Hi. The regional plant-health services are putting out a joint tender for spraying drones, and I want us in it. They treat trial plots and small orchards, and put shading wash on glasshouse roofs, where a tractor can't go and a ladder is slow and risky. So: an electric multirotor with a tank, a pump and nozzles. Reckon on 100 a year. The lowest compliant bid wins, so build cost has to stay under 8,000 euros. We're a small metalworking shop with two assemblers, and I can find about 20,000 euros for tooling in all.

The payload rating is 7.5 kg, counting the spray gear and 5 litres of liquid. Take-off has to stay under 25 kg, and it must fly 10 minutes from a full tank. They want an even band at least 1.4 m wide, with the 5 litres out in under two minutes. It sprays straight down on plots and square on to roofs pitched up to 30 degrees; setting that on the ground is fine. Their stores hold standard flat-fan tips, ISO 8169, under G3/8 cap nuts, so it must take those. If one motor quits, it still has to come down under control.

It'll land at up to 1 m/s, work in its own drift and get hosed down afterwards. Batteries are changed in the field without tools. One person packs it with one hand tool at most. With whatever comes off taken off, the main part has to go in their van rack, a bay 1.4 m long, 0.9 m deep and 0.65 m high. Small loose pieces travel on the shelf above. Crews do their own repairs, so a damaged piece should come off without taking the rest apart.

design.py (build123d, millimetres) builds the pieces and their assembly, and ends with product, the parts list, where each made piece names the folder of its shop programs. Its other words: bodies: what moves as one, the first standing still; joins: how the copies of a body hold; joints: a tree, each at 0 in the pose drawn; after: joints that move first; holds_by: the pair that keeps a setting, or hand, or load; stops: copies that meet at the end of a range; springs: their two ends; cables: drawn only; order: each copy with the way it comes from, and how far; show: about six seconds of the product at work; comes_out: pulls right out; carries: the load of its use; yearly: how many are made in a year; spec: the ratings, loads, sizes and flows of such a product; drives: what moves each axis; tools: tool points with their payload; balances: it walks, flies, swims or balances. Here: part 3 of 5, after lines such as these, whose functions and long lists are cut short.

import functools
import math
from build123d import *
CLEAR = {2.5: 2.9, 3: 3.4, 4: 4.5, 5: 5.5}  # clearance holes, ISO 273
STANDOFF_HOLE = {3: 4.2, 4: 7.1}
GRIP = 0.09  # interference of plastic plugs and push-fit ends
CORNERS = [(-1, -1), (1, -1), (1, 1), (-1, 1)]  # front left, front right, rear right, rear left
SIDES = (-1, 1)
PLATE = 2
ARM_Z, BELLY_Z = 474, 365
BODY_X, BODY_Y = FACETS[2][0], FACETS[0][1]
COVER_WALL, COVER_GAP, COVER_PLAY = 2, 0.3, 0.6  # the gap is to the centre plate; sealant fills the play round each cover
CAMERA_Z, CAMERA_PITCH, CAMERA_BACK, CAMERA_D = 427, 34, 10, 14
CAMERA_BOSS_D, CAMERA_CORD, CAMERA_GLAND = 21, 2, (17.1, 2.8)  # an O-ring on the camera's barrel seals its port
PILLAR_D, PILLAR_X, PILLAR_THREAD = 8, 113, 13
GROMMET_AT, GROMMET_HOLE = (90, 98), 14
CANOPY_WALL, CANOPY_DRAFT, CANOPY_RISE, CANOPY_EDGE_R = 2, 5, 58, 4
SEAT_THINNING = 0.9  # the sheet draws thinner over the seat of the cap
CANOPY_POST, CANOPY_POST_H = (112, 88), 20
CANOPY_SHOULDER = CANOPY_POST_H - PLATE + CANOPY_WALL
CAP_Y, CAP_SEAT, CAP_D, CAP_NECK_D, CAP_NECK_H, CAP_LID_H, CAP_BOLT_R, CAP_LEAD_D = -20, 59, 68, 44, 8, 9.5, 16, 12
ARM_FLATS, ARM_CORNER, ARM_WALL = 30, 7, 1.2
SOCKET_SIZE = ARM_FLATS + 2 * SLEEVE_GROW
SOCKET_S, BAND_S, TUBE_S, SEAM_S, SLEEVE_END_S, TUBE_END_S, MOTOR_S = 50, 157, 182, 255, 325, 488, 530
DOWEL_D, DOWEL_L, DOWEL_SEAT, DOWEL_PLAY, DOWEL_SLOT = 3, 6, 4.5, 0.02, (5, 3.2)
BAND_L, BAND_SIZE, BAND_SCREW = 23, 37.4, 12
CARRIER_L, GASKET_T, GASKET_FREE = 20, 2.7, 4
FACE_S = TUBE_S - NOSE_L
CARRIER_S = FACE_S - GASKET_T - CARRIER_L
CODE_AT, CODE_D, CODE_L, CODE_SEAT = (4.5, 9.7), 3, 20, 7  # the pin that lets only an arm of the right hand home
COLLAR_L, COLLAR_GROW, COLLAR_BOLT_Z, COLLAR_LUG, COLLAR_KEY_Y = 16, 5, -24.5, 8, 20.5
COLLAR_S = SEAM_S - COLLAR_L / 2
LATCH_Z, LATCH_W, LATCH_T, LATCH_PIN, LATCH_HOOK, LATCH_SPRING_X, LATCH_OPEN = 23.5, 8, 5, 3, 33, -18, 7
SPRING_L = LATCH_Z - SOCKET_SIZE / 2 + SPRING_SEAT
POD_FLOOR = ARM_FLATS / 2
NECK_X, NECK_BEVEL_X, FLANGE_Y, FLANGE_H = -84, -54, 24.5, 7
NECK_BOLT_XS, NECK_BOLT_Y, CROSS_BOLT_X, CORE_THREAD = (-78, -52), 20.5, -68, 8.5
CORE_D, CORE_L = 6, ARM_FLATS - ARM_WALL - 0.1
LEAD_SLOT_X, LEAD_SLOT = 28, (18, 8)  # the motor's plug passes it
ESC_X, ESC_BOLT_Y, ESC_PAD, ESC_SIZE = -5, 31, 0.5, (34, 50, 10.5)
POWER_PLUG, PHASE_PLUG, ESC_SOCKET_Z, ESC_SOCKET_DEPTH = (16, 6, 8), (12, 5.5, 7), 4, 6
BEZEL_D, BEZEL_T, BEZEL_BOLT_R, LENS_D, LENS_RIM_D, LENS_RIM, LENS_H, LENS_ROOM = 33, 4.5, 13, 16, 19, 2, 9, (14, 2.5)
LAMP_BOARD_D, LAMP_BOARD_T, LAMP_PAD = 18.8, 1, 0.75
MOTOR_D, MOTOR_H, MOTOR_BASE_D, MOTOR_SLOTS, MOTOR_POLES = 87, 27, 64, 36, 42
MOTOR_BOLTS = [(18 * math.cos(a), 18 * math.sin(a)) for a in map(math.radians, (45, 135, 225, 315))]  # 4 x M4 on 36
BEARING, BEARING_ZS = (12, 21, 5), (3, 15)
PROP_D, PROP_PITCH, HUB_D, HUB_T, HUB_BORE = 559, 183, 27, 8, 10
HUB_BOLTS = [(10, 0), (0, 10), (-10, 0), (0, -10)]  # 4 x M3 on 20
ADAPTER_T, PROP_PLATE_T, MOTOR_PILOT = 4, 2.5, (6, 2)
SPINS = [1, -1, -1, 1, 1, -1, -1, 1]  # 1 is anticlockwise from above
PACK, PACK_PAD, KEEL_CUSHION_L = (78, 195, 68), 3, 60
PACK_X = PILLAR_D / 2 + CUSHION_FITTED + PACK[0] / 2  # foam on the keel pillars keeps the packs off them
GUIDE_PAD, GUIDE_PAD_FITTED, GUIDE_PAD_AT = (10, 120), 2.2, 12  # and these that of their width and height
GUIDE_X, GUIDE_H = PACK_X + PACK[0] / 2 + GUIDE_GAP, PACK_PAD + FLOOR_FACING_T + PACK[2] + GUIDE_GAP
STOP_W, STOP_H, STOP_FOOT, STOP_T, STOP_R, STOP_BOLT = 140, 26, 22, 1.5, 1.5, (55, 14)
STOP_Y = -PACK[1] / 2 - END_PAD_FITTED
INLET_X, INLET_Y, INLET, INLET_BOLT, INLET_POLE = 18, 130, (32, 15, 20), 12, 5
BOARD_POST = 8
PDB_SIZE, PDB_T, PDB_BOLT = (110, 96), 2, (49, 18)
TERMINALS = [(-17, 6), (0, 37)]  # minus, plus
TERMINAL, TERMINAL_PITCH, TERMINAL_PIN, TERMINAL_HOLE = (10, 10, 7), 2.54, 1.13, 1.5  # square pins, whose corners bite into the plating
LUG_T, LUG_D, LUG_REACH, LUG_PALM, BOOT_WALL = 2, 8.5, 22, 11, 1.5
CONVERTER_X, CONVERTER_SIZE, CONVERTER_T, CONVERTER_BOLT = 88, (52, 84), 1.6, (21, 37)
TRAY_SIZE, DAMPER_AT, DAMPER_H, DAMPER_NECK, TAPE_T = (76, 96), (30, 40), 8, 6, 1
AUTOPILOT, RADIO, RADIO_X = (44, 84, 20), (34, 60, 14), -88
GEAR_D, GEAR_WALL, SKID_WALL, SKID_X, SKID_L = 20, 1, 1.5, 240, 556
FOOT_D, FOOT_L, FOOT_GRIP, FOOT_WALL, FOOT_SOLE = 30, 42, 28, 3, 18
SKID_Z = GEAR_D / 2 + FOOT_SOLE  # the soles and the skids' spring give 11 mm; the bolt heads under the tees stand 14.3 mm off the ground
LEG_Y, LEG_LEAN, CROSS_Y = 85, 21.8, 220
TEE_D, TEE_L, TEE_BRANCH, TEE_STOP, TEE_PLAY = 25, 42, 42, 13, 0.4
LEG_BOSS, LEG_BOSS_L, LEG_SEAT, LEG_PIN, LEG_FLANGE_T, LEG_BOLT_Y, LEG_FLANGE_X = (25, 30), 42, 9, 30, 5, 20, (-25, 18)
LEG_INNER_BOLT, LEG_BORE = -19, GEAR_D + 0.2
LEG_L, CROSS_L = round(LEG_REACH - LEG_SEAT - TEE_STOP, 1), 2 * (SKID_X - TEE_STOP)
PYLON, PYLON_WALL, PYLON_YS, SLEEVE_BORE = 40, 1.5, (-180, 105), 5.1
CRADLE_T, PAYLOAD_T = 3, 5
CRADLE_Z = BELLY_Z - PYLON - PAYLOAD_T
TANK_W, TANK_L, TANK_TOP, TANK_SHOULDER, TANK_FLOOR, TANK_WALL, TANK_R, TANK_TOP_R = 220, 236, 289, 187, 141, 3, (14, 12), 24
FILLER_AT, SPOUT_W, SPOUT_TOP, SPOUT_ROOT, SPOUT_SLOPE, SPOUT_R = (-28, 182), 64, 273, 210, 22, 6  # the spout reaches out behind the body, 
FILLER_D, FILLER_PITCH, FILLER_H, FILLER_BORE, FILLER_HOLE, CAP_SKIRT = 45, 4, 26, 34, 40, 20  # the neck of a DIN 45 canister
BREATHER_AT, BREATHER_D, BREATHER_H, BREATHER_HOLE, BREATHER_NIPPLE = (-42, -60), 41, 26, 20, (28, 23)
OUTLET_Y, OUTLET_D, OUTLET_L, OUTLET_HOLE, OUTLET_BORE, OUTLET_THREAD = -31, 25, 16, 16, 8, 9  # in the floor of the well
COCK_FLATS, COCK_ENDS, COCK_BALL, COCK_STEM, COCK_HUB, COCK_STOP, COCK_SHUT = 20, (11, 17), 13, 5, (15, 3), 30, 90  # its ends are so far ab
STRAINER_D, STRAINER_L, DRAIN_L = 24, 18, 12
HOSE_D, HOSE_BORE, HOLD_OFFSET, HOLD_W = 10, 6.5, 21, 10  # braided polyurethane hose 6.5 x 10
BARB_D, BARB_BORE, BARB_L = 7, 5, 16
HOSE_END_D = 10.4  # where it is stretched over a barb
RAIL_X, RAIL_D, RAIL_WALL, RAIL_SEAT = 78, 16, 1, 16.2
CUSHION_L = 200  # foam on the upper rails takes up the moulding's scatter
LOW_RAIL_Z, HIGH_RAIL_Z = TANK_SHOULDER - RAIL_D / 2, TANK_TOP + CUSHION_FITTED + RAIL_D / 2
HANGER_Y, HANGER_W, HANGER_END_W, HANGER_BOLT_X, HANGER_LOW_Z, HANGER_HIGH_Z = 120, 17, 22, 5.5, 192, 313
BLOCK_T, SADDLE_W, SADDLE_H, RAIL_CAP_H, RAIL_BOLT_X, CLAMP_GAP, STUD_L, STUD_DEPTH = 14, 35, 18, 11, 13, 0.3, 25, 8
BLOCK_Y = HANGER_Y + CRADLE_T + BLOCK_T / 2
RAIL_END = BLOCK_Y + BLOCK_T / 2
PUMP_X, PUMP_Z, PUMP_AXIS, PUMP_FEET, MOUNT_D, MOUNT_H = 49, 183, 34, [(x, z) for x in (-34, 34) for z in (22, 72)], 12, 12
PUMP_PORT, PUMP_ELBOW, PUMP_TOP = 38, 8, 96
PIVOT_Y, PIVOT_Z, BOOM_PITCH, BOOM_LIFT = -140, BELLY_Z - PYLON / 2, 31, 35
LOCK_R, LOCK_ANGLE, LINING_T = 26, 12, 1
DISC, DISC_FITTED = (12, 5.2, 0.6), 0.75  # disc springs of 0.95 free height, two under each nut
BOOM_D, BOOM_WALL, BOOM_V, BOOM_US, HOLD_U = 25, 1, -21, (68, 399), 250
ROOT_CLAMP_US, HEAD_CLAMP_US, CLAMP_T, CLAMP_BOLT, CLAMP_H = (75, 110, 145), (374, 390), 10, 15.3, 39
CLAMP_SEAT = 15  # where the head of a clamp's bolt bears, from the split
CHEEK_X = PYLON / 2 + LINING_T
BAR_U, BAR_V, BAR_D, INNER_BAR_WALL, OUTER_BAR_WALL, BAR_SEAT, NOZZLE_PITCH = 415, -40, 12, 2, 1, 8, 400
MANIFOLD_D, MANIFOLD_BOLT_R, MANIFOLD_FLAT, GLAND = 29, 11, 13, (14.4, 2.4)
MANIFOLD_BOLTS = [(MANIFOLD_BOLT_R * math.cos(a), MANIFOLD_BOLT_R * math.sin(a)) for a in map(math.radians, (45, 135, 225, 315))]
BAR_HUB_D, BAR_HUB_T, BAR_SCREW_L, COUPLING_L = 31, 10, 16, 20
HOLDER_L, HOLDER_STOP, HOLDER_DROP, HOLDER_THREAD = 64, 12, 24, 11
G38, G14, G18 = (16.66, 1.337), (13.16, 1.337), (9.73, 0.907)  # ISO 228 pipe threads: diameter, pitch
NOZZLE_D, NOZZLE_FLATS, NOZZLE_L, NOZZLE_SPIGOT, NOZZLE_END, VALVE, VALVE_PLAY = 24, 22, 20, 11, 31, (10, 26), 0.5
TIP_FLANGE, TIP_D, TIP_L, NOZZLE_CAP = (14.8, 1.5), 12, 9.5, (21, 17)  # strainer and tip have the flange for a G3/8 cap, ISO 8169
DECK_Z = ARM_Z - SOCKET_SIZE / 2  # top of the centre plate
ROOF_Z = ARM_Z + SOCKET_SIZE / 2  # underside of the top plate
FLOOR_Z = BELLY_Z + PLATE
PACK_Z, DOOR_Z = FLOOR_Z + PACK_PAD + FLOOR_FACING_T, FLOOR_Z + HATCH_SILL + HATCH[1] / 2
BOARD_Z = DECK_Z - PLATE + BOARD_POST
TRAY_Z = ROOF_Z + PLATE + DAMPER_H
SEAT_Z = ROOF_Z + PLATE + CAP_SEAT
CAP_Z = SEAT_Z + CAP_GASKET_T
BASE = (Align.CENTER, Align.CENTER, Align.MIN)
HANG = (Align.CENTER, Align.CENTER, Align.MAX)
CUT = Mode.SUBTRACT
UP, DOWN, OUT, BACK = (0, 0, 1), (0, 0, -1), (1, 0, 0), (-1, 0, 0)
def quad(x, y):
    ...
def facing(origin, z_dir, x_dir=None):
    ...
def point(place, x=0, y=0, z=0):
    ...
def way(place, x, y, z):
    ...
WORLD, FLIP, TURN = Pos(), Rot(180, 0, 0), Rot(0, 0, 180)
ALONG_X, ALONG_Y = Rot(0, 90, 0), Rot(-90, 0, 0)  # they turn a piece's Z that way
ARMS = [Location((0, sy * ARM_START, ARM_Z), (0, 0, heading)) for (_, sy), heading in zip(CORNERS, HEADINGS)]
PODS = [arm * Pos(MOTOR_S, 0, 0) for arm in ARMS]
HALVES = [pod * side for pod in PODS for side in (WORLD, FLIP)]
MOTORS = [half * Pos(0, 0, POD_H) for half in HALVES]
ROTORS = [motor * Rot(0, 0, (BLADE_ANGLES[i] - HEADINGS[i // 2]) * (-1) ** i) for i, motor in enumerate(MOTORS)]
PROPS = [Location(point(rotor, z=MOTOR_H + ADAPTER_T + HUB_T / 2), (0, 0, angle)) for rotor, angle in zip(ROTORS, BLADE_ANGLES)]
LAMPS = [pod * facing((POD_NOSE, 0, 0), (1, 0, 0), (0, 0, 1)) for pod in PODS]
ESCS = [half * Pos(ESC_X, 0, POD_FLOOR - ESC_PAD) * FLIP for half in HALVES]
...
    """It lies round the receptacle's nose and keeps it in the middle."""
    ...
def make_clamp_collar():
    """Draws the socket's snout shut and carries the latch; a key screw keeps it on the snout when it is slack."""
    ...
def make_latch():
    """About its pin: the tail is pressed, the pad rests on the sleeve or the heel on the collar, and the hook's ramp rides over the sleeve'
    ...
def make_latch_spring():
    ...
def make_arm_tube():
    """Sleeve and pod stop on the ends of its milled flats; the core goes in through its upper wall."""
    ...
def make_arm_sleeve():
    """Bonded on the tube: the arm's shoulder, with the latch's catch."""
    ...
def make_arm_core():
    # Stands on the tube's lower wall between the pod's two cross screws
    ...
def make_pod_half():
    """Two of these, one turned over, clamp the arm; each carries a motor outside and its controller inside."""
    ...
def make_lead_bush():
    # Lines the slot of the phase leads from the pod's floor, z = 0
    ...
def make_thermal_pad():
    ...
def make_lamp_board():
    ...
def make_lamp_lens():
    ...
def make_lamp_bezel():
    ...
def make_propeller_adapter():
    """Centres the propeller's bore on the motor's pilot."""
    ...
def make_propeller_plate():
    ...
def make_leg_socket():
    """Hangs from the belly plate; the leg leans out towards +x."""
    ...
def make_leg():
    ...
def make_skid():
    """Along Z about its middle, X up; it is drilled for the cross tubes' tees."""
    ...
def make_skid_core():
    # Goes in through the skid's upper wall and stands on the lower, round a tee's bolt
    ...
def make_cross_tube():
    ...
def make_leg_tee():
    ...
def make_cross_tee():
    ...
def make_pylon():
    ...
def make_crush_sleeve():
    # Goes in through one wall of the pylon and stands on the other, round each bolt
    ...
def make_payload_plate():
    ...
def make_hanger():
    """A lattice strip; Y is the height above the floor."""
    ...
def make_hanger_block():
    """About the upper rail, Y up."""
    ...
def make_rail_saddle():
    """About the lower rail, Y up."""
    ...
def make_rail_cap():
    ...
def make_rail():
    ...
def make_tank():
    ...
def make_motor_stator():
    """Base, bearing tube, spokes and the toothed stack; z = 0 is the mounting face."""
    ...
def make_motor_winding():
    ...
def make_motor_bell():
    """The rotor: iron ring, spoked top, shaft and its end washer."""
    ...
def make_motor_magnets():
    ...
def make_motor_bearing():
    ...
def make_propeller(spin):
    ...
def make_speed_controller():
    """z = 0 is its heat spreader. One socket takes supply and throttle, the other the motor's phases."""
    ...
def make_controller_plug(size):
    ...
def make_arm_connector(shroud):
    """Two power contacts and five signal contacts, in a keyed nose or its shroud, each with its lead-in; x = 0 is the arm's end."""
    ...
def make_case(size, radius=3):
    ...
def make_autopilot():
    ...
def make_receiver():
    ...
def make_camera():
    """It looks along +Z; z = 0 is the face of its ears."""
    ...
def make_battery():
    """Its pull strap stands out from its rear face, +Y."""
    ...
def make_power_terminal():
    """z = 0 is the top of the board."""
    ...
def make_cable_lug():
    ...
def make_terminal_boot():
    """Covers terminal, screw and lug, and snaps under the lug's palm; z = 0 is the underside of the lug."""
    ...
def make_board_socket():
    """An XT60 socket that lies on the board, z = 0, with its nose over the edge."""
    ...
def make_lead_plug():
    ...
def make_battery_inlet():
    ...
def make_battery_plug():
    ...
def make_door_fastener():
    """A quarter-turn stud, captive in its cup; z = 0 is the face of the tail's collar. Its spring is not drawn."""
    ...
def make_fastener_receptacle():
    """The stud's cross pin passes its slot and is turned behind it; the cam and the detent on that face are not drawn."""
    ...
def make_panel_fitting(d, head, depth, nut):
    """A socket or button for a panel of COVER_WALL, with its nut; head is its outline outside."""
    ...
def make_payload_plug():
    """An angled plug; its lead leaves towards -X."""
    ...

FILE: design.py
def make_antenna():
    """It screws on an SMA jack, and its whip hangs towards -X."""
    with BuildPart() as antenna:
        add(turned([(3.15, 2), (4.5, 2), (4.5, 16), (3.5, 17), (0, 17), (0, 8), (3.15, 8)]))
        with Locations(facing((0, 0, 12.5), (-1, 0, 0))):
            Cone(4, 3, 56, align=BASE)
    return antenna.part


def make_damper():
    r, top = DAMPER_NECK / 2, DAMPER_H + PLATE
    with BuildPart() as damper:
        add(turned([(1.5, -PLATE - 1.5), (r + 0.3, -PLATE - 1.5), (r + 0.8, -PLATE), (r, -PLATE), (r, 0), (r + 1.5, 0), (r + 3, 2.5), (r + 3, DAMPER_H - 2.5),
                    (r + 1.5, DAMPER_H), (r, DAMPER_H), (r, top), (r + 0.8, top), (r + 0.3, top + 1.5), (1.5, top + 1.5)]))
    return damper.part


def make_grommet():
    r = GROMMET_HOLE / 2
    with BuildPart() as grommet:
        add(turned([(r - 1.5, -1.5), (r + 0.8, -1.5), (r + 0.8, 0), (r, 0), (r, PLATE), (r + 2, PLATE), (r + 2, PLATE + 1.5), (r - 1.5, PLATE + 1.5)]))
    return grommet.part


def make_foot():
    """z = 0 is the skid's end; X points down, to the thick sole, whose flat keeps it upright."""
    with BuildPart() as foot:
        extrude(Pos(0, 0, -FOOT_GRIP) * belted([(0, 0, GEAR_D / 2 + FOOT_WALL), (SKID_Z - FOOT_D / 2 + 2, 0, FOOT_D / 2)]), amount=FOOT_L, dir=UP)
        fillet(foot.faces().sort_by(Axis.Z)[-1].edges(), 11)
        fillet(foot.faces().sort_by(Axis.Z)[0].edges(), 2)
        split(bisect_by=Plane.YZ.offset(SKID_Z), keep=Keep.BOTTOM)
        Cylinder(GEAR_D / 2 - 0.3, FOOT_GRIP, align=HANG, mode=CUT)
    return foot.part


def make_wing_screw():
    with BuildPart() as screw:
        Cylinder(2.5, 10, align=HANG)
        Cone(6, 5, 9, align=BASE)
        with BuildSketch(Plane.XY.offset(4)):
            add(belted([(-12, 0, 2.5), (0, 0, 6.5)]))
            add(belted([(12, 0, 2.5), (0, 0, 6.5)]))
        extrude(amount=9)
    return screw.part


def make_pylon_plug():
    inside = PYLON - 2 * PYLON_WALL
    with BuildPart() as plug:
        add(make_case((PYLON, PYLON, 3), 2))
        Box(inside + GRIP, inside + GRIP, 9, align=HANG)
        Box(inside - 4, inside - 4, 9, align=HANG, mode=CUT)
    return plug.part


def make_tube_plug(bore):
    """Flush with the tube's end."""
    with BuildPart() as plug:
        add(turned([(0, 0), ((bore + GRIP) / 2, 0), ((bore + GRIP) / 2, -7), (bore / 2 - 0.5, -8), (bore / 2 - 1.5, -8), (bore / 2 - 1.5, -1.5), (0, -1.5)]))
    return plug.part


def make_tank_cap():
    """z = 0 is the top of the filler neck."""
    r = FILLER_D / 2
    with BuildPart() as cap:
        add(turned([(r, -CAP_SKIRT), (r + 2.5, -CAP_SKIRT), (r + 2.5, 2), (r + 1, 3), (0, 3), (0, 0), (r, 0)]))
        with Locations((0, 0, 1 - CAP_SKIRT)), PolarLocations(r + 2.6, 16):
            Box(1.6, 3, CAP_SKIRT, align=BASE)
    return cap.part


def make_breather_valve():
    """z = 0 is the top of the tank; its nipple points to -Y."""
    r, spigot, (reach, z) = BREATHER_D / 2, BREATHER_HOLE / 2 - 0.05, BREATHER_NIPPLE
    with BuildPart() as valve:
        add(turned([(spigot - 2, -TANK_WALL), (spigot, -TANK_WALL), (spigot, 0), (r, 0), (r, 3), (r - 4, 3), (r - 4, 5), (r, 5), (r, BREATHER_H - 2), (r - 1.5, BREATHER_H),
                    (0, BREATHER_H), (0, z + 1.5), (spigot - 2, z + 1.5)]))
        with Locations((0, 0, 6)), PolarLocations(r, 12, 15):
            Box(1.2, 3, 16, align=BASE)
        with Locations(facing((0, -spigot, z), (0, -1, 0))):
            Cylinder(2.5, reach - spigot, align=BASE)
            Cylinder(1, 2 * (reach - spigot), mode=CUT)
    return valve.part


def cock_sector(start, angle):
    """A part of the rim of the cock's hub."""
    (d, t), z = COCK_HUB, COCK_FLATS / 2
    rim = Face(Wire.make_polygon([(r, 0, h) for r, h in ((d / 2 - 2.5, z), (d / 2, z), (d / 2, z + t), (d / 2 - 2.5, z + t))]))
    return Rot(0, 0, start) * Solid.revolve(rim, angle, Axis.Z)


def make_tank_cock():
    """About its ball; the passage runs along X, with a G1/4 spigot above and a G1/4 port below. Its seats are not drawn."""
    above, below = COCK_ENDS
    with BuildPart() as cock:
        with BuildSketch(Plane.YZ.offset(-below)):
            RegularPolygon(COCK_FLATS / 2, 6, major_radius=False)
        extrude(amount=above + below)
        with Locations(facing((above, 0, 0), OUT)):
            Cylinder(G14[0] / 2, OUTLET_THREAD - 1, align=BASE)
        with Locations(facing((-below, 0, 0), OUT)):
            Cylinder(G14[0] / 2, OUTLET_THREAD, align=BASE, mode=CUT)
            Cylinder(OUTLET_BORE / 2, above + below + OUTLET_THREAD, align=BASE, mode=CUT)
        Sphere(COCK_BALL / 2 + 0.05, mode=CUT)
        Cylinder(COCK_STEM / 2 + 0.05, COCK_FLATS, align=BASE, mode=CUT)
        add(cock_sector(-COCK_STOP / 2, COCK_STOP))
    return cock.part


def make_cock_lever():
    """Ball, stem and handle, which points down the passage when it is open."""
    (d, t), z = COCK_HUB, COCK_FLATS / 2 + 0.2
    with BuildPart() as lever:
        with Locations((0, 0, z)):
            Cylinder(d / 2 - 0.2, t, align=BASE)
        add(cock_sector(-COCK_STOP / 2 - COCK_SHUT, COCK_STOP + COCK_SHUT), mode=CUT)
        with BuildSketch(Plane.XZ), Locations((-9, z + t + 4.9)):
            RectangleRounded(30, 10, 3)
        extrude(amount=1.5, both=True)
        Cylinder(COCK_STEM / 2, z, align=BASE)
        Sphere(COCK_BALL / 2)
        Cylinder(OUTLET_BORE / 2, COCK_BALL, rotation=(0, 90, 0), mode=CUT)
    return lever.part


def make_sump_strainer():
    """A banjo, whose tail is turned to +Y before its hollow screw is tightened; z = 0 is its seal."""
    r = STRAINER_D / 2
    with BuildPart() as strainer:
        Cylinder(r, STRAINER_L, align=HANG)
        Cylinder(G14[0] / 2, OUTLET_THREAD - 1, align=BASE)
        with Locations(facing((0, 0, -STRAINER_L / 2), (0, 1, 0))):
            add(turned([(0, 0), (6, 0), (6, r + 2), *barb(r + 2), (0, r + 2 + BARB_L)]))
            Cylinder(BARB_BORE / 2, r + 2 + BARB_L, align=BASE, mode=CUT)
        Cylinder(OUTLET_BORE / 2, 2 * STRAINER_L, mode=CUT)
        with Locations((0, 0, -2)):
            Cylinder(r - 3, STRAINER_L, align=HANG, mode=CUT)
    return strainer.part


def make_drain_cap():
    """The strainer's bowl with its screen, drawn as a plain tube; it comes off with the cock shut, and the cock then drains the tank."""
    r = STRAINER_D / 2
    with BuildPart() as cap:
        add(turned([(0, -DRAIN_L), (r - 2, -DRAIN_L), (r - 1, 1 - DRAIN_L), (r - 1, 0), (r - 3, 0), (r - 3, 4), (6, 4), (6, STRAINER_L - 2), (5.4, STRAINER_L - 2),
                    (5.4, 2 - DRAIN_L), (0, 2 - DRAIN_L)]))
        with Locations((0, 0, -1)), PolarLocations(r - 1, 8):
            Box(2, 2, DRAIN_L - 2, align=HANG)
    return cap.part


def make_hose_holder(swivel):
    """Two clips back to back: one about Z for the tube, and one for the hose, swivelled from the tube's line."""
    r = BOOM_D / 2
    with BuildPart() as holder:
        Cylinder(r + 1.5, HOLD_W)
        with Locations((r + 2, 0, 0)):
            Box(5, 5, 5)
        with Locations(Pos(HOLD_OFFSET, 0, 0) * Rot(swivel, 0, 0)):
            Cylinder(HOSE_D / 2 + 1.5, HOLD_W)
            Cylinder(HOSE_D / 2, HOLD_W, mode=CUT)
        Cylinder(r - GRIP / 2, HOLD_W, mode=CUT)
    return holder.part

def make_pump_case():
    """Motor above, diaphragm head and pressure switch below; z = 0 is the line of the ports."""
    with BuildPart() as pump:
        with Locations((0, 0, -14)):
            add(make_case((58, 58, 44), 12))
        add(turned([(0, -42), (14, -42), (16, -40), (16, -14), (23, -14), (23, PUMP_TOP - 4), (20, PUMP_TOP), (9, PUMP_TOP), (8, PUMP_TOP + 3), (0, PUMP_TOP + 3)]))
        Cylinder(6.5, 2 * PUMP_PORT + 12, rotation=(0, 90, 0))
        elbows = [Pos(s * PUMP_PORT, 0, 0) * FLIP for s in SIDES]
        with Locations(*elbows):
            add(turned([(0, 0), (5.5, 0), (5.5, PUMP_ELBOW), *barb(PUMP_ELBOW), (0, PUMP_ELBOW + BARB_L)]))
        with Locations((0, 1 - PUMP_AXIS, 47)):
            Box(82, 2, 64)
        with Locations((0, 7 - PUMP_AXIS, 55)):
            Box(20, 12, 36)
        with Locations(*[facing((x, -PUMP_AXIS, z), (0, 1, 0)) for x, z in PUMP_FEET]):
            Cylinder(CLEAR[4] / 2, 2, align=BASE, mode=CUT)
        add(turned([(0, 8), (22, 8), (22, 24), (3.03, 24), (3.03, 34), (17, 34), (17, 86), (3.03, 86), (3.03, 95), (0, 95)]), mode=CUT)
        with Locations((0, 10, 82)), GridLocations(10, 1, 2, 1):  # the motor's vents
            Box(5, 30, 5, mode=CUT)
        Cylinder(2.75, 2 * PUMP_PORT + 6, rotation=(0, 90, 0), mode=CUT)
        with Locations(*elbows):
            Cylinder(BARB_BORE / 2, PUMP_ELBOW + BARB_L, align=BASE, mode=CUT)
    return pump.part


def make_pump_rotor():
    with BuildPart() as rotor:
        add(turned([(0, 12), (3, 12), (3, 34.1), (5, 34.1), (5, 40), (16, 40), (16, 74), (7, 74), (7, 85.9), (3, 85.9), (3, 94), (0, 94)]))
        with Locations((2, 0, 12)):  # the eccentric with its bearing
            Cylinder(11, 8, align=BASE)
    return rotor.part


def make_rubber_mount():
    with BuildPart() as mount:
        Cylinder(MOUNT_D / 2, MOUNT_H, align=BASE)
        with Locations(WORLD, Pos(0, 0, MOUNT_H) * FLIP):
            Cylinder(2, 5, align=BASE, mode=CUT)
    return mount.part


def make_hose_coupling():
    """The socket of a quick coupling; its thumb catch and its valve are not drawn."""
    with BuildPart() as coupling:
        with BuildSketch():
            RegularPolygon(7, 6, major_radius=False)
        extrude(amount=5)
        add(turned([(0, -7), (G18[0] / 2, -7), (G18[0] / 2, 5), (7, 5), (8.5, 7), (8.5, COUPLING_L - 3), (0, COUPLING_L - 3)]))
        Cylinder(2.75, 60, mode=CUT)
        with Locations((0, 0, 6)):
            Cylinder(4.5, COUPLING_L, align=BASE, mode=CUT)
    return coupling.part


def make_hose_tail():
    """The coupling's plug. Its own valve shuts the tank's hose when it is drawn; that and its O-ring are not drawn."""
    with BuildPart() as tail:
        add(turned([(BARB_BORE / 2, 6), (4.5 + GRIP / 2, 6), (4.5 + GRIP / 2, COUPLING_L - 3), (7, COUPLING_L - 3), (7, COUPLING_L), *barb(COUPLING_L), (BARB_BORE / 2, COUPLING_L + BARB_L)]))
    return tail.part


def make_hose_clip():
    with BuildPart() as clip:
        add(make_tube(HOSE_END_D + 0.8, 0.6, 6))
        with Locations((HOSE_END_D / 2 + 1.1, 0, 0)):  # the ear, pinched shut
            Box(2, 4, 6, align=BASE)
    return clip.part


def make_nozzle_holder():
    """A compression tee for 12 mm tube with a G1/4 branch; its ribbed nuts are drawn on it."""
    end, grip = HOLDER_L / 2, (BAR_D - GRIP) / 2
    half = [(grip, end), (9, end), (10.3, end - 1.5), (10.3, 16), (8.3, 16), (8.3, 13), (9.3, 12)]
    with BuildPart() as holder:
        with Locations(Rot(0, 90, 0)):
            add(turned([*half, *[(r, -z) for r, z in half[::-1]]]))
            Cylinder(BAR_D / 2, 2 * HOLDER_STOP)
        with Locations(*[Rot(0, 90 * s, 0) * Pos(0, 0, 17) for s in SIDES]), PolarLocations(10.3, 10):
            Box(1.6, 2.4, end - 19, align=BASE)
        Cylinder(8.8, HOLDER_DROP, align=HANG)
        Cylinder(4.5, HOLDER_L, rotation=(0, 90, 0), mode=CUT)
        Cylinder(3, HOLDER_DROP, align=HANG, mode=CUT)
        with Locations((0, 0, -HOLDER_DROP)):
            Cylinder(G14[0] / 2, HOLDER_THREAD, align=BASE, mode=CUT)
    return holder.part


def make_bar_plug():
    with BuildPart() as plug:
        add(turned([(0, HOLDER_STOP), (BAR_D / 2, HOLDER_STOP), (BAR_D / 2, HOLDER_L / 2), (8, HOLDER_L / 2), (8, HOLDER_L / 2 + 2), (7, HOLDER_L / 2 + 3), (0, HOLDER_L / 2 + 3)]))
    return plug.part


def make_anti_drip_valve():
    """The tip's strainer with its check valve, drawn as a plain tube; z = 0 is the top of its flange."""
    (d, length), (flange, t) = VALVE, TIP_FLANGE
    with BuildPart() as valve:
        add(turned([(2.5, -t), (flange / 2, -t), (flange / 2, 0), (d / 2, 0), (d / 2, length), (2.5, length)]))
    return valve.part


def make_nozzle_tip():
    """z = 0 is the top of its flange. It is held by its flats, with the fan along the bar, while the cap is tightened."""
    flange, t = TIP_FLANGE
    with BuildPart() as tip:
        add(turned([(2.5, 0), (flange / 2, 0), (flange / 2, -t), (TIP_D / 2, -t), (TIP_D / 2, 1 - TIP_L), (TIP_D / 2 - 1, -TIP_L), (0.5, -TIP_L), (0.5, 3.5 - TIP_L), (2.5, 5 - TIP_L)]))
        with BuildSketch(Plane.YZ):
            Polygon((-1.6, -TIP_L), (1.6, -TIP_L), (0.7, 2.5 - TIP_L), (-0.7, 2.5 - TIP_L), align=None)
            with Locations(*[(s * TIP_D / 2, -TIP_L) for s in SIDES]):
                Rectangle(4, 7, mode=Mode.ADD)
        extrude(amount=TIP_D, both=True, mode=CUT)
    return tip.part


def make_nozzle_cap():
    """z = 0 is the shoulder that bears on the tip's flange."""
    r, h, top = NOZZLE_CAP[0] / 2, NOZZLE_CAP[1], NOZZLE_CAP[1] - 4
    with BuildPart() as cap:
        add(turned([(TIP_D / 2 + 0.2, 0), (G38[0] / 2, 0), (G38[0] / 2, top), (r - 1, top), (r - 0.6, top - 0.5), (r - 0.6, -1), (r - 2, top - h), (TIP_D / 2 + 0.2, top - h)]))
        with PolarLocations(r - 0.6, 12):
            Box(1.2, 2, top - 1, align=BASE)
    return cap.part


# ---------------------------------------------------------------- standard parts
def make_screw(kind, d, length):
    r = d / 2
    if kind == "cap":  # ISO 4762
        big, high, key = {2.5: (4.5, 2.5, 2), 3: (5.5, 3, 2.5), 4: (7, 4, 3), 5: (8.5, 5, 4)}[d]
        head = [(r, 0), (big / 2, 0), (big / 2, 0.9 * high), (0.45 * big, high)]
    elif kind == "button":  # ISO 7380
        big, high, key = {2.5: (4.7, 1.4, 1.5), 3: (5.7, 1.65, 2), 4: (7.6, 2.2, 2.5)}[d]
        head = [(r, 0), (big / 2, 0), (big / 2, 0.15 * high), (0.42 * big, 0.55 * high), (0.24 * big, high)]
    elif kind == "sunk":  # ISO 10642
        high, key, head = 0, 2.5, [(r, -0.62 * d), (1.12 * d, 0)]
    elif kind == "tapping":  # ISO 7049
        high, key, head = 2.4, 0, [(r, 0), (2.75, 0), (2.75, 1.4), (1.8, 2.4)]
    else:  # a stud
        high, key, head = 0, 0, [(r, 0)]
    tip = [(0.3, -length), (r, 2.3 - length)] if kind == "tapping" else [(0.78 * r, -length), (r, 0.12 * d - length)]
    with BuildPart() as screw:
        add(turned([(0, -length), *tip, *head, (0, high)]))
        if key:
            with BuildSketch(Plane.XY.offset(high)):
                RegularPolygon(key / 2, 6, major_radius=False)
            extrude(amount=-0.35 * d, mode=CUT)
        elif kind == "tapping":
            with Locations((0, 0, high)):
                Box(3, 0.7, 1.2, align=HANG, mode=CUT)
                Box(0.7, 3, 1.2, align=HANG, mode=CUT)
    return screw.part


def make_lock_nut(d):  # ISO 10511
    flats, body, high = {3: (5.5, 2.4, 4), 5: (8, 4.7, 6.2)}[d]
    with BuildPart() as nut:
        with BuildSketch():
            RegularPolygon(flats / 2, 6, major_radius=False)
        extrude(amount=body)
        Cylinder(0.45 * flats, high, align=BASE)
        Cylinder(d / 2, high, align=BASE, mode=CUT)
    return nut.part


def make_stepped_ring(bore, *steps):
    """Knurled nuts, standoffs and clinch nuts: steps are (diameter, from z, to z)."""
    with BuildPart() as ring:
        add(turned([(bore / 2, steps[0][1]), *[(d / 2, z) for d, z0, z1 in steps for z in (z0, z1)], (bore / 2, steps[-1][2])]))
    return ring.part


def make_wing_nut():  # DIN 315 M5
    with BuildPart() as nut:
        Cone(5, 4, 6.5, align=BASE)
        with BuildSketch(Plane.XZ) as wings:
            Polygon((-4, 1.5), (4, 1.5), (12.5, 7), (12.5, 13), (7, 13), (3.5, 6.5), (-3.5, 6.5), (-7, 13), (-12.5, 13), (-12.5, 7), align=None)
            fillet(wings.vertices().group_by(Axis.Y)[-1], 2.5)
        extrude(amount=1, both=True)
        Cylinder(2.5, 13, align=BASE, mode=CUT)
    return nut.part


def make_disc_spring():
    """As it is fitted; its inner rim stands on z = 0."""
    big, bore, t = DISC
    with BuildPart() as disc:
        add(turned([(bore / 2, 0), (bore / 2 + 0.5, 0), (big / 2, DISC_FITTED - t), (big / 2, DISC_FITTED), (big / 2 - 0.5, DISC_FITTED), (bore / 2, t)]))
    return disc.part


def make_pin(d, length):  # ISO 2338
    with BuildPart() as pin:
        Cylinder(d / 2, length, align=BASE)
        chamfer(pin.edges().filter_by(GeomType.CIRCLE), 0.3)
    return pin.part


def make_o_ring(bore, cord):
    with BuildPart() as ring:
        Torus((bore + cord) / 2, cord / 2)
    return ring.part


# ---------------------------------------------------------------- where each copy stands
def level(spots, z, turn=WORLD):
    return [Pos(x, y, z) * turn for x, y in spots]


def on(places, *moves):
    return [place * move for place in places for move in moves]


ENDS = (WORLD, FLIP)
PACKS = [(s * PACK_X, 0) for s in SIDES]
GUIDES = on([TURN, WORLD], Pos(GUIDE_X, 0, FLOOR_Z))
GUIDE_PADS = on(GUIDES, facing((0, 0, GUIDE_PAD_AT), BACK, UP), Pos(-GUIDE_PAD_AT, 0, GUIDE_H) * FLIP)
INLETS = on([Pos(0, INLET_Y, DECK_Z)], TURN * Pos(INLET_X, 0), Pos(INLET_X, 0))  # the plus poles are the inner ones
CAMERA = facing((0, CAMERA_BACK - BODY_Y, CAMERA_Z), (0, -1, 0), (1, 0, 0))
PORTS = [PAYLOAD_PORT, BUTTON_PORT]
RAILS = [(s * RAIL_X, -RAIL_END) for s in SIDES]
CLAMP_US = ROOT_CLAMP_US + HEAD_CLAMP_US
BRIGHT_US = (ROOT_CLAMP_US[0], *HEAD_CLAMP_US)
CLAMPS = [(u, BOOM * Pos(u, BOOM_V) * end * Rot(0, 90, 0)) for end in ENDS for u in CLAMP_US]
CHEEK_ZS = (CHEEK_X, -CHEEK_X - PLATE)
CHEEK_OUT = CHEEK_X + PLATE
HUBS = on([MANIFOLD], *[end * Pos(0, 0, CHEEK_OUT) for end in ENDS])
BARS = [BAR * Rot(0, 90 * s, 0) for s in SIDES]
KNOBS = [facing(point(leg, 0, 0, LEG_PIN), (0, sy, 0), way(leg, 1, 0, 0)) * Pos(0, 0, LEG_BOSS[1] / 2) for leg, (_, sy) in zip(LEGS, CORNERS)]
BARBS = [STRAINER * facing((0, STRAINER_D / 2 + 2, -STRAINER_L / 2), (0, 1, 0), OUT), *[PUMP * facing((s * PUMP_PORT, 0, -PUMP_ELBOW), DOWN, (0, 1, 0)) for s in SIDES],
         MANIFOLD * facing((-MANIFOLD_FLAT - COUPLING_L, 0, 0), BACK, UP)]
PUMP_MOUNTS = [PUMP_WALL * Pos(x - PUMP_X, PUMP_Z + z, PLATE) for x, z in PUMP_FEET]
COUPLING = MANIFOLD * facing((-MANIFOLD_FLAT, 0, 0), BACK, UP)
SUMP_HOLDER, BOOM_HOLDER = OUTLET * Pos(0, 0, 2 + HOLD_W / 2 - OUTLET_L), BOOM * facing((HOLD_U, BOOM_V, 0), OUT, (0, -1, 0))
PDB_TOP, CONVERTER_TOP = BOARD_Z + PDB_T, BOARD_Z + CONVERTER_T
BOARD_SOCKETS = on([Pos(0, 0, PDB_TOP)], *XT60S)
DISC_SEAT = CHEEK_OUT + 1
NUT_SEAT = DISC_SEAT + 2 * DISC_FITTED

AT = {
    "Belly plate": level([(0, 0)], BELLY_Z),
    "Centre plate": level([(0, 0)], DECK_Z - PLATE),
    "Top plate": level([(0, 0)], ROOF_Z),
    "Pillar": level(INNER_PILLARS + OUTER_PILLARS + KEEL_PILLARS, FLOOR_Z),
    "Pillar cushion": level(KEEL_PILLARS, PACK_Z + (PACK[2] - KEEL_CUSHION_L) / 2),
    "Pillar foot screw": level(INNER_PILLARS + OUTER_PILLARS, BELLY_Z - LEG_FLANGE_T, FLIP),
    "Pillar head screw": level(OUTER_PILLARS + KEEL_PILLARS, DECK_Z),
    "Deck spacer": level(INNER_PILLARS, DECK_Z),
    "Deck screw": level(INNER_PILLARS, ROOF_Z + PLATE),
    "Clinch nut": level(GUIDE_BOLTS + STOP_BOLTS, BELLY_Z, FLIP),
    "Battery stop": level([(0, STOP_Y)], FLOOR_Z),
    "Stop pad": level([(0, STOP_Y)], FLOOR_Z + STOP_H / 2 + 2, ALONG_Y),
    "Battery pad": level(PACKS, FLOOR_Z),
    "Floor facing": level(PACKS, FLOOR_Z + PACK_PAD),
    "Battery": level(PACKS, PACK_Z),
    "Battery guide": GUIDES,
    "Guide pad": GUIDE_PADS,
    "Guide facing": on(GUIDE_PADS, Pos(0, 0, GUIDE_PAD_FITTED)),
    "Bay screw": level(GUIDE_BOLTS + STOP_BOLTS, FLOOR_Z + STOP_T),
    "Battery inlet": INLETS,
    "Inlet screw": level(INLET_BOLTS, DECK_Z - PLATE, FLIP),
    "Battery plug": on(INLETS, Pos(0, 0, -PLATE)),
    "Grommet": level(quad(*GROMMET_AT), DECK_Z - PLATE),
    "Board standoff": level(BOARD_POSTS, DECK_Z - PLATE),
    "Distribution board": level([(0, 0)], BOARD_Z),
    "Power terminal": level(TERMINALS, PDB_TOP),
    "Cable lug": level(TERMINALS, PDB_TOP + TERMINAL[2]),
    "Terminal screw": level(TERMINALS, PDB_TOP + TERMINAL[2] + LUG_T),
    "Terminal boot": level(TERMINALS, PDB_TOP + TERMINAL[2]),
    "Board socket": BOARD_SOCKETS,
    "Lead plug": BOARD_SOCKETS,
    "Converter board": level([(CONVERTER_X, 0)], BOARD_Z),
    "Board screw": level(BOARD_POSTS[:4], BOARD_Z + PDB_T) + level(BOARD_POSTS[4:], BOARD_Z + CONVERTER_T),
    "Mounting tape": level([(RADIO_X, 0)], DECK_Z) + level([(0, 0)], TRAY_Z + PLATE),
    "Radio": level([(RADIO_X, 0)], DECK_Z + TAPE_T),
    "Damper": level(quad(*DAMPER_AT), ROOF_Z + PLATE),
    "Autopilot tray": level([(0, 0)], TRAY_Z),
    "Autopilot": level([(0, 0)], TRAY_Z + PLATE + TAPE_T),
    "Nose cover": level([(0, 0)], FLOOR_Z),
    "Camera": [CAMERA],
    "Camera seal": on([CAMERA], Pos(0, 0, CAMERA_GLAND[1] / 2)),
    "Camera screw": on([CAMERA], *level([(s * CAMERA_PITCH / 2, 0) for s in SIDES], -2, FLIP)),
    "Side cover": on(level([(0, 0)], FLOOR_Z), TURN, WORLD),
    "Tail cover": level([(0, 0)], FLOOR_Z),
    "Cover screw": level(COVER_FEET, BELLY_Z, FLIP),
    "Peg nut": level(COVER_PEGS, ROOF_Z + PLATE),
    "Cover peg": level(COVER_PEGS, ROOF_Z + PLATE + 1.5),
    "Cover sealant": level([(0, 0)], FLOOR_Z),
    "Door gasket": [DOORWAY],
    "Battery door": [DOORWAY],
    "Fastener receptacle": on([DOORWAY], *level(EARS, 0)),
    "Door fastener": on([DOORWAY], *level(EARS, 0)),
    "Payload socket": [PAYLOAD_PORT],
    "Payload plug": [PAYLOAD_PORT],
    "Safety button": [BUTTON_PORT],
    "Panel nut": on(PORTS, Pos(0, 0, -COVER_WALL) * FLIP),
    "Antenna jack": ANTENNA_PORTS,
    "Jack nut": on(ANTENNA_PORTS, Pos(0, 0, -COVER_WALL) * FLIP),
    "Antenna": ANTENNA_PORTS,
    "Canopy standoff": level(quad(*CANOPY_POST), ROOF_Z),
    "Rim gasket": level([(0, 0)], ROOF_Z + PLATE),
    "Canopy": level([(0, 0)], ROOF_Z + PLATE),
    "Canopy washer": level(quad(*CANOPY_POST), ROOF_Z + PLATE + CANOPY_SHOULDER),
    "Canopy screw": level(quad(*CANOPY_POST), ROOF_Z + PLATE + CANOPY_SHOULDER + 0.8),
    "Cap gasket": level([(0, CAP_Y)], SEAT_Z),
    "Cap foot": level([(0, CAP_Y)], CAP_Z),
    "Cap screw": on([Pos(0, CAP_Y)], *level(CAP_BOLTS, SEAT_Z - SEAT_THINNING * CANOPY_WALL, FLIP)),
    "Satellite receiver": level([(0, CAP_Y)], CAP_Z + CAP_NECK_H),
    "Cap lid": level([(0, CAP_Y)], CAP_Z + CAP_NECK_H),

    "Arm socket": on(ARMS, Pos(SOCKET_S, 0, 0)),
    "Socket screw": level(SOCKET_HOLES, DECK_Z - PLATE, FLIP) + level(SOCKET_HOLES, ROOF_Z + PLATE),
    "Socket dowel": level(sum(DECK_DOWELS, []), DECK_Z - PLATE + DOWEL_L, FLIP),
    "Roof dowel": level(ROOF_DOWELS, ROOF_Z + PLATE - DOWEL_L),
    "Socket band": on(ARMS, Pos(BAND_S, 0, 0)),
    "Band screw": on(ARMS, *[end * Pos(BAND_S + BAND_SCREW, 0, BAND_SIZE / 2) for end in ENDS]),
    "Receptacle carrier": on(ARMS, *[end * Pos(CARRIER_S, 0, 0) for end in ENDS]),
    "Coding pin": on(CODES, Pos(CARRIER_S + CARRIER_L - CODE_SEAT, *CODE_AT) * ALONG_X),
    "Arm receptacle": on(ARMS, Pos(FACE_S, 0, 0)),
    "Arm gasket": on(CODES, facing((FACE_S - GASKET_T, 0, 0), OUT, (0, 1, 0))),
    "Clamp collar": on(ARMS, Pos(COLLAR_S, 0, 0)),
    "Key screw": on(ARMS, Pos(COLLAR_S, COLLAR_KEY_Y, 0) * ALONG_Y),
    "Collar screw": on(ARMS, Pos(COLLAR_S, COLLAR_LUG, COLLAR_BOLT_Z) * ALONG_Y),
    "Latch": LATCHES,
    "Latch pin": on(LATCHES, ALONG_Y * Pos(0, 0, -8)),
    "Latch spring": on(LATCHES, Pos(LATCH_SPRING_X, 0, -SPRING_L)),
    "Arm tube": on(ARMS, Pos(TUBE_S, 0, 0)),
    "Arm sleeve": on(ARMS, Pos(SEAM_S, 0, 0)),
    "Plug carrier": on(CODES, Pos(TUBE_S, 0, 0)),
    "Arm plug": on(ARMS, Pos(FACE_S, 0, 0)),
    "Pod half": HALVES,
    "Neck screw": on(HALVES, *level([(x, NECK_BOLT_Y) for x in NECK_BOLT_XS], FLANGE_H)),
    "Arm core": on(PODS, Pos(CROSS_BOLT_X, 0, ARM_WALL - ARM_FLATS / 2)),
    "Cross screw": on(HALVES, Pos(CROSS_BOLT_X, 0, SOCKET_SIZE / 2)),
    "Lead bush": on(HALVES, Pos(LEAD_SLOT_X, 0, POD_FLOOR)),
    "Thermal pad": on(ESCS, Pos(0, 0, -ESC_PAD)),
    "Speed controller": ESCS,
    "Power plug": on(ESCS, POWER_SOCKET),
    "Phase plug": on(ESCS, PHASE_SOCKET),
    "Controller screw": on(ESCS, *level([(0, s * ESC_BOLT_Y) for s in SIDES], 2)),
    "Lamp board": LAMPS,
    "Lamp lens": on(LAMPS, Pos(0, 0, LAMP_BOARD_T)),
    "Lamp bezel": LAMPS,
    "Bezel screw": on(LAMPS, *level([(s * BEZEL_BOLT_R, 0) for s in SIDES], BEZEL_T)),
    "Motor stator": MOTORS,
    "Motor winding": MOTORS,
    "Motor bearing": on(MOTORS, *[Pos(0, 0, z) for z in BEARING_ZS]),
    "Motor bell": ROTORS,
    "Motor magnets": ROTORS,
    "Motor screw": on(HALVES, *level(MOTOR_BOLTS, POD_FLOOR, FLIP)),
    "Propeller adapter": on(ROTORS, Pos(0, 0, MOTOR_H)),
    "Propeller CCW": [place for place, spin in zip(PROPS, SPINS) if spin > 0],
    "Propeller CW": [place for place, spin in zip(PROPS, SPINS) if spin < 0],
    "Propeller plate": on(ROTORS, Pos(0, 0, MOTOR_H + ADAPTER_T + HUB_T)),
    "Propeller screw": on(ROTORS, *level(HUB_BOLTS, MOTOR_H + ADAPTER_T + HUB_T + PROP_PLATE_T)),

    "Leg socket": LEG_TOPS,
    "Leg socket screw": on(LEG_TOPS, Pos(LEG_INNER_BOLT, 0, PLATE)),
    "Leg": on(LEGS, Pos(0, 0, LEG_SEAT)),
    "Black leg knob": [KNOBS[0], KNOBS[3]],
    "Red leg knob": [KNOBS[1], KNOBS[2]],
    "Leg tee": LEG_TEES,
    "Skid": [facing((s * SKID_X, 0, SKID_Z), (0, 1, 0), (0, 0, 1)) for s in SIDES],
    "Cross tee": CROSS_TEES,
    "Cross tube": level([(-CROSS_L / 2, s * CROSS_Y) for s in SIDES], SKID_Z, ALONG_X),
    "Skid core": level(quad(SKID_X, CROSS_Y), SKID_Z - math.sqrt((GEAR_D / 2 - SKID_WALL) ** 2 - (CORE_D / 2) ** 2)),
    "Tee bolt": level(quad(SKID_X, CROSS_Y), SKID_Z - TEE_D / 2 + 0.5, FLIP),
    "Tee nut": level(quad(SKID_X, CROSS_Y), SKID_Z + TEE_D / 2 - 0.5),
    "Foot": [facing((sx * SKID_X, sy * SKID_L / 2, SKID_Z), (0, sy, 0), DOWN) for sx, sy in CORNERS],

    "Pylon": level([(0, 0)], PIVOT_Z),
    "Crush sleeve": level(KEEL_PILLARS, BELLY_Z - PYLON + PYLON_WALL) + on([BOOM, LOCK], Pos(0, 0, PYLON_WALL - PYLON / 2)),
    "Pylon plug": level([(0, PYLON_YS[0])], PIVOT_Z, Rot(90, 0, 0)),
    "Pylon screw": level(KEEL_PILLARS, CRADLE_Z, FLIP),
    "Payload plate": level([(0, 0)], CRADLE_Z),
    "Hanger": HANGERS,
    "Hanger block": on(HANGERS, Pos(0, HIGH_RAIL_Z, CRADLE_T)),
    "Rail saddle": on(HANGERS, Pos(0, LOW_RAIL_Z, CRADLE_T)),
    "Rail cap": on(HANGERS, Pos(0, LOW_RAIL_Z, CRADLE_T)),
    "Hanger screw": on(HANGERS, *level([(s * HANGER_BOLT_X, z) for z in (HANGER_HIGH_Z, HANGER_LOW_Z) for s in SIDES], 0, FLIP)),
    "Rail screw": on(HANGERS, *[facing((s * RAIL_BOLT_X, LOW_RAIL_Z - RAIL_CAP_H, CRADLE_T + BLOCK_T / 2), (0, -1, 0)) for s in SIDES]),
    "Rail": level(RAILS, HIGH_RAIL_Z, ALONG_Y) + level(RAILS, LOW_RAIL_Z, ALONG_Y),
    "Rail cushion": level([(x, -CUSHION_L / 2) for x, _ in RAILS], HIGH_RAIL_Z, ALONG_Y),
    "Rail plug": [facing((x, s * RAIL_END, z), (0, s, 0)) for z in (HIGH_RAIL_Z, LOW_RAIL_Z) for x, _ in RAILS for s in SIDES],
    "Cradle stud": level(quad(RAIL_X, BLOCK_Y), CRADLE_Z - STUD_DEPTH + STUD_L),
    "Cradle washer": level(quad(RAIL_X, BLOCK_Y), CRADLE_Z + PAYLOAD_T),
    "Cradle nut": level(quad(RAIL_X, BLOCK_Y), CRADLE_Z + PAYLOAD_T + 0.5),
    "Tank": level([(0, 0)], TANK_SHOULDER),
    "Filler neck": level([FILLER_AT], SPOUT_TOP),
    "Tank cap": level([FILLER_AT], SPOUT_TOP + FILLER_H),
    "Breather valve": level([BREATHER_AT], TANK_TOP),
    "Tank outlet": [OUTLET],
    "Sump hose holder": [SUMP_HOLDER],
    "Tank cock": [COCK],
    "Cock lever": [COCK],
    "Sump strainer": [STRAINER],
    "Drain cap": [STRAINER * Pos(0, 0, -STRAINER_L)],
    "Pump plate": [PUMP_WALL],
    "Pump plate screw": on([PUMP_WALL], *level([(s * (RAIL_X + HANGER_BOLT_X), z) for s in SIDES for z in (HANGER_LOW_Z, HANGER_HIGH_Z)], PLATE)),
    "Pump mount": PUMP_MOUNTS,
    "Pump screw": on(PUMP_MOUNTS, Pos(0, 0, -PLATE) * FLIP) + on(PUMP_MOUNTS, Pos(0, 0, MOUNT_H + 2)),
    "Pump case": [PUMP],
    "Pump rotor": [PUMP],

    "Friction lining": [BOOM * Pos(0, 0, z) * Rot(0, 0, LOCK_ANGLE) for z in (PYLON / 2, -CHEEK_X)],
    "Pivot bolt": on([BOOM, LOCK], Pos(0, 0, CHEEK_OUT + 1)),
    "Pivot washer": on([BOOM, LOCK], *[end * Pos(0, 0, CHEEK_OUT) for end in ENDS]),
    "Disc spring": on([BOOM, LOCK], FLIP * Pos(0, 0, DISC_SEAT), FLIP * Pos(0, 0, NUT_SEAT) * FLIP),
    "Pivot nut": [BOOM * FLIP * Pos(0, 0, NUT_SEAT)],
    "Wing nut": [LOCK * Rot(0, 0, BOOM_PITCH + 90) * FLIP * Pos(0, 0, NUT_SEAT)],
    "Root cheek": [BOOM * Pos(0, 0, z) for z in CHEEK_ZS],
    "Head cheek": [HEAD * Pos(0, 0, z) for z in CHEEK_ZS],
    "Boom clamp": [place for u, place in CLAMPS if u not in BRIGHT_US],
    "Bright boom clamp": [place for u, place in CLAMPS if u in BRIGHT_US],
    "Clamp bolt": [place * Pos(CLAMP_SEAT, CLAMP_BOLT) * ALONG_X for _, place in CLAMPS],
    "Cheek screw": [place * Pos(CHEEK_OUT, -CLAMP_BOLT) * ALONG_X for _, place in CLAMPS],
    "Boom tube": [BOOM * Pos(BOOM_US[0], BOOM_V) * ALONG_X],
    "Boom plug": [BOOM * facing((u, BOOM_V, 0), (s, 0, 0)) for u, s in zip(BOOM_US, SIDES)],
    "Centre tee": [MANIFOLD],
    "Hose coupling": [COUPLING],
    "Hose tail": [COUPLING],
    "Boom hose holder": [BOOM_HOLDER],
    "Bar seal": on([MANIFOLD], *[end * Pos(0, 0, CHEEK_X - GLAND[1] / 2) for end in ENDS]),
    "Bar hub": HUBS,
    "Hub screw": on(HUBS, *level(MANIFOLD_BOLTS, BAR_HUB_T)),
    "Bar set screw": on(HUBS, *[facing((0, s * (BAR_D / 2 + BAR_SCREW_L), BAR_HUB_T / 2), (0, s, 0), OUT) for s in SIDES]),
    "Inner bar": on(BARS, Pos(0, 0, BAR_SEAT)),
    "Outer bar": on(BARS, Pos(0, 0, NOZZLE_PITCH / 2 + HOLDER_STOP)),
    "Hose end": BARBS,
    "Hose clip": on(BARBS, Pos(0, 0, 2)),
    "Nozzle holder": HOLDERS,
    "Bar plug": on(HOLDERS[1::2], ALONG_X),
    "Nozzle body": NOZZLES,
    "Anti-drip valve": on(NOZZLES, Pos(0, 0, -NOZZLE_END)),
    "Nozzle gasket": NOZZLES,
    "Nozzle tip": on(NOZZLES, Pos(0, 0, -NOZZLE_END - TIP_FLANGE[1])),
    "Nozzle cap": on(NOZZLES, Pos(0, 0, -NOZZLE_END - 2 * TIP_FLANGE[1])),
}


def copies(name, shape):
    return [place * shape for place in AT[name]]


if __name__ == "__main__":
    payload_socket, panel_nut = make_panel_fitting(12, [(8, 0), (8, 3), (5, 3), (5, 9), (0, 9)], 12, 15)
    safety_button, _ = make_panel_fitting(12, [(8, 0), (7, 2), (5, 2), (5, 3.5), (0, 4)], 12, 15)

    antenna_jack, jack_nut = make_panel_fitting(6.3, [(4.6, 0), (4.6, 2), (3.15, 2), (3.15, 8), (0, 8)], 8, 8)
    assembly = Compound(children=[
        *copies("Belly plate", make_belly_plate()),  # Belly plate
        *copies("Centre plate", make_centre_plate()),  # Centre plate
        *copies("Top plate", make_top_plate()),  # Top plate
        *copies("Pillar", make_pillar()),  # Pillar
        *copies("Pillar cushion", make_cushion(PILLAR_D, KEEL_CUSHION_L)),  # Pillar cushion
        *copies("Pillar foot screw", make_screw("cap", 4, 16)),  # Pillar foot screw
        *copies("Pillar head screw", make_screw("button", 4, 10)),  # Pillar head screw
        *copies("Deck spacer", make_deck_spacer()),  # Deck spacer
        *copies("Deck screw", make_screw("cap", 4, 45)),  # Deck screw
        *copies("Clinch nut", make_stepped_ring(4, (5.4, -0.9, 0), (7.9, 0, 2))),  # Clinch nut
        *copies("Battery stop", make_battery_stop()),  # Battery stop
        *copies("Stop pad", make_stop_pad()),  # Stop pad
        *copies("Battery pad", make_battery_pad()),  # Battery pad
        *copies("Floor facing", make_floor_facing()),  # Floor facing
        *copies("Battery", make_battery()),  # Battery
        *copies("Battery guide", make_battery_guide()),  # Battery guide
        *copies("Guide pad", make_guide_pad()),  # Guide pad
        *copies("Guide facing", make_guide_facing()),  # Guide facing
        *copies("Bay screw", make_screw("button", 4, 6)),  # Bay screw
        *copies("Battery inlet", make_battery_inlet()),  # Battery inlet
        *copies("Inlet screw", make_screw("tapping", 2.9, 9.5)),  # Inlet screw
        *copies("Battery plug", make_battery_plug()),  # Battery plug
        *copies("Grommet", make_grommet()),  # Grommet
        *copies("Board standoff", make_stepped_ring(3, (STANDOFF_HOLE[3], 0, BOARD_POST))),  # Board standoff
        *copies("Distribution board", make_distribution_board()),  # Distribution board
        *copies("Power terminal", make_power_terminal()),  # Power terminal
        *copies("Cable lug", make_cable_lug()),  # Cable lug
        *copies("Terminal screw", make_screw("cap", 5, 8)),  # Terminal screw
        *copies("Terminal boot", make_terminal_boot()),  # Terminal boot
        *copies("Board socket", make_board_socket()),  # Board socket
        *copies("Lead plug", make_lead_plug()),  # Lead plug
        *copies("Converter board", make_converter_board()),  # Converter board
        *copies("Board screw", make_screw("button", 3, 6)),  # Board screw
        *copies("Mounting tape", make_pad(RADIO[0], RADIO[1] + 10, TAPE_T)),  # Mounting tape
        *copies("Radio", make_case(RADIO)),  # Radio
        *copies("Damper", make_damper()),  # Damper
        *copies("Autopilot tray", make_autopilot_tray()),  # Autopilot tray
        *copies("Autopilot", make_autopilot()),  # Autopilot
        *copies("Nose cover", make_nose_cover()),  # Nose cover
        *copies("Camera", make_camera()),  # Camera
        *copies("Camera seal", make_o_ring(CAMERA_D, CAMERA_CORD)),  # Camera seal
        *copies("Camera screw", make_screw("tapping", 2.9, 9.5)),  # Camera screw
        *copies("Side cover", make_side_cover()),  # Side cover
        *copies("Tail cover", make_tail_cover()),  # Tail cover
        *copies("Cover screw", make_screw("tapping", 2.9, 9.5)),  # Cover screw
        *copies("Peg nut", make_stepped_ring(3, (STANDOFF_HOLE[3], -0.9, 0), (6.3, 0, 1.5))),  # Peg nut
        *copies("Cover peg", make_screw("button", 3, 10)),  # Cover peg
        *copies("Cover sealant", make_cover_sealant()),  # Cover sealant
        *copies("Door gasket", make_door_gasket()),  # Door gasket
        *copies("Battery door", make_battery_door()),  # Battery door
        *copies("Fastener receptacle", make_fastener_receptacle()),  # Fastener receptacle
        *copies("Door fastener", make_door_fastener()),  # Door fastener
        *copies("Payload socket", payload_socket),  # Payload socket
        *copies("Payload plug", make_payload_plug()),  # Payload plug
        *copies("Safety button", safety_button),  # Safety button
        *copies("Panel nut", panel_nut),  # Panel nut
        *copies("Antenna jack", antenna_jack),  # Antenna jack
        *copies("Jack nut", jack_nut),  # Jack nut
        *copies("Antenna", make_antenna()),  # Antenna
        *copies("Canopy standoff", make_stepped_ring(4, (STANDOFF_HOLE[4], 0, CANOPY_POST_H))),  # Canopy standoff
        *copies("Rim gasket", make_rim_gasket()),  # Rim gasket
        *copies("Canopy", make_canopy()),  # Canopy
        *copies("Canopy washer", make_stepped_ring(4.3, (9, 0, 0.8))),  # Canopy washer
        *copies("Canopy screw", make_screw("cap", 4, 8)),  # Canopy screw
        *copies("Cap gasket", make_cap_gasket()),  # Cap gasket
        *copies("Cap foot", make_cap_foot()),  # Cap foot
        *copies("Cap screw", make_screw("tapping", 2.9, 9.5)),  # Cap screw
        *copies("Satellite receiver", make_receiver()),  # Satellite receiver
        *copies("Cap lid", make_cap_lid()),  # Cap lid
        *copies("Arm socket", make_arm_socket()),  # Arm socket
        *copies("Socket screw", make_screw("button", 3, 10)),  # Socket screw
        *copies("Socket dowel", make_pin(DOWEL_D, DOWEL_L)),  # Socket dowel
        *copies("Roof dowel", make_pin(DOWEL_D, DOWEL_L)),  # Roof dowel
        *copies("Socket band", make_socket_band()),  # Socket band
        *copies("Band screw", make_screw("tapping", 2.9, 9.5)),  # Band screw
        *copies("Receptacle carrier", make_receptacle_carrier()),  # Receptacle carrier
        *copies("Coding pin", make_pin(CODE_D, CODE_L)),  # Coding pin
        *copies("Arm receptacle", make_arm_connector(shroud=False)),  # Arm receptacle
        *copies("Arm gasket", make_arm_gasket()),  # Arm gasket
        *copies("Clamp collar", make_clamp_collar()),  # Clamp collar
        *copies("Key screw", make_screw("button", 3, 5)),  # Key screw
        *copies("Collar screw", make_screw("cap", 4, 16)),  # Collar screw
        *copies("Latch", make_latch()),  # Latch
        *copies("Latch pin", make_pin(LATCH_PIN, 16)),  # Latch pin
        *copies("Latch spring", make_latch_spring()),  # Latch spring
        *copies("Arm tube", make_arm_tube()),  # Arm tube
        *copies("Arm sleeve", make_arm_sleeve()),  # Arm sleeve
        *copies("Plug carrier", make_plug_carrier()),  # Plug carrier
        *copies("Arm plug", make_arm_connector(shroud=True)),  # Arm plug
        *copies("Pod half", make_pod_half()),  # Pod half
        *copies("Neck screw", make_screw("cap", 3, 12)),  # Neck screw
        *copies("Arm core", make_arm_core()),  # Arm core
        *copies("Cross screw", make_screw("button", 3, 10)),  # Cross screw
        *copies("Lead bush", make_lead_bush()),  # Lead bush
        *copies("Thermal pad", make_thermal_pad()),  # Thermal pad
        *copies("Speed controller", make_speed_controller()),  # Speed controller
        *copies("Power plug", make_controller_plug(POWER_PLUG)),  # Power plug
        *copies("Phase plug", make_controller_plug(PHASE_PLUG)),  # Phase plug
        *copies("Controller screw", make_screw("button", 3, 6)),  # Controller screw
        *copies("Lamp board", make_lamp_board()),  # Lamp board
        *copies("Lamp lens", make_lamp_lens()),  # Lamp lens
        *copies("Lamp bezel", make_lamp_bezel()),  # Lamp bezel
        *copies("Bezel screw", make_screw("button", 2.5, 10)),  # Bezel screw
        *copies("Motor stator", make_motor_stator()),  # Motor stator
        *copies("Motor winding", make_motor_winding()),  # Motor winding
        *copies("Motor bearing", make_motor_bearing()),  # Motor bearing
        *copies("Motor bell", make_motor_bell()),  # Motor bell
        *copies("Motor magnets", make_motor_magnets()),  # Motor magnets
        *copies("Motor screw", make_screw("sunk", 4, 10)),  # Motor screw
        *copies("Propeller adapter", make_propeller_adapter()),  # Propeller adapter
        *copies("Propeller CCW", make_propeller(1)),  # Propeller CCW
        *copies("Propeller CW", make_propeller(-1)),  # Propeller CW
        *copies("Propeller plate", make_propeller_plate()),  # Propeller plate
        *copies("Propeller screw", make_screw("button", 3, 20)),  # Propeller screw
        *copies("Leg socket", make_leg_socket()),  # Leg socket
        *copies("Leg socket screw", make_screw("button", 4, 8)),  # Leg socket screw
        *copies("Leg", make_leg()),  # Leg
        *copies("Black leg knob", make_wing_screw()),  # Black leg knob
        *copies("Red leg knob", make_wing_screw()),  # Red leg knob
        *copies("Leg tee", make_leg_tee()),  # Leg tee
        *copies("Skid", make_skid()),  # Skid
        *copies("Cross tee", make_cross_tee()),  # Cross tee
        *copies("Cross tube", make_cross_tube()),  # Cross tube
        *copies("Skid core", make_skid_core()),  # Skid core
        *copies("Tee bolt", make_screw("button", 3, 30)),  # Tee bolt
        *copies("Tee nut", make_lock_nut(3)),  # Tee nut
        *copies("Foot", make_foot()),  # Foot
        *copies("Pylon", make_pylon()),  # Pylon
        *copies("Crush sleeve", make_crush_sleeve()),  # Crush sleeve
        *copies("Pylon plug", make_pylon_plug()),  # Pylon plug
        *copies("Pylon screw", make_screw("cap", 4, 55)),  # Pylon screw
        *copies("Payload plate", make_payload_plate()),  # Payload plate
        *copies("Hanger", make_hanger()),  # Hanger
        *copies("Hanger block", make_hanger_block()),  # Hanger block
        *copies("Rail saddle", make_rail_saddle()),  # Rail saddle
        *copies("Rail cap", make_rail_cap()),  # Rail cap
        *copies("Hanger screw", make_screw("button", 3, 8)),  # Hanger screw
        *copies("Rail screw", make_screw("cap", 3, 16)),  # Rail screw
        *copies("Rail", make_rail()),  # Rail
        *copies("Rail cushion", make_cushion(RAIL_D, CUSHION_L)),  # Rail cushion
        *copies("Rail plug", make_tube_plug(RAIL_D - 2 * RAIL_WALL)),  # Rail plug
        *copies("Cradle stud", make_screw("stud", 4, STUD_L)),  # Cradle stud
        *copies("Cradle washer", make_stepped_ring(4.3, (9, 0, 0.5))),  # Cradle washer
        *copies("Cradle nut", make_stepped_ring(4, (8, 0, 5.2), (16, 5.2, 9.2))),  # Cradle nut
        *copies("Tank", make_tank()),  # Tank
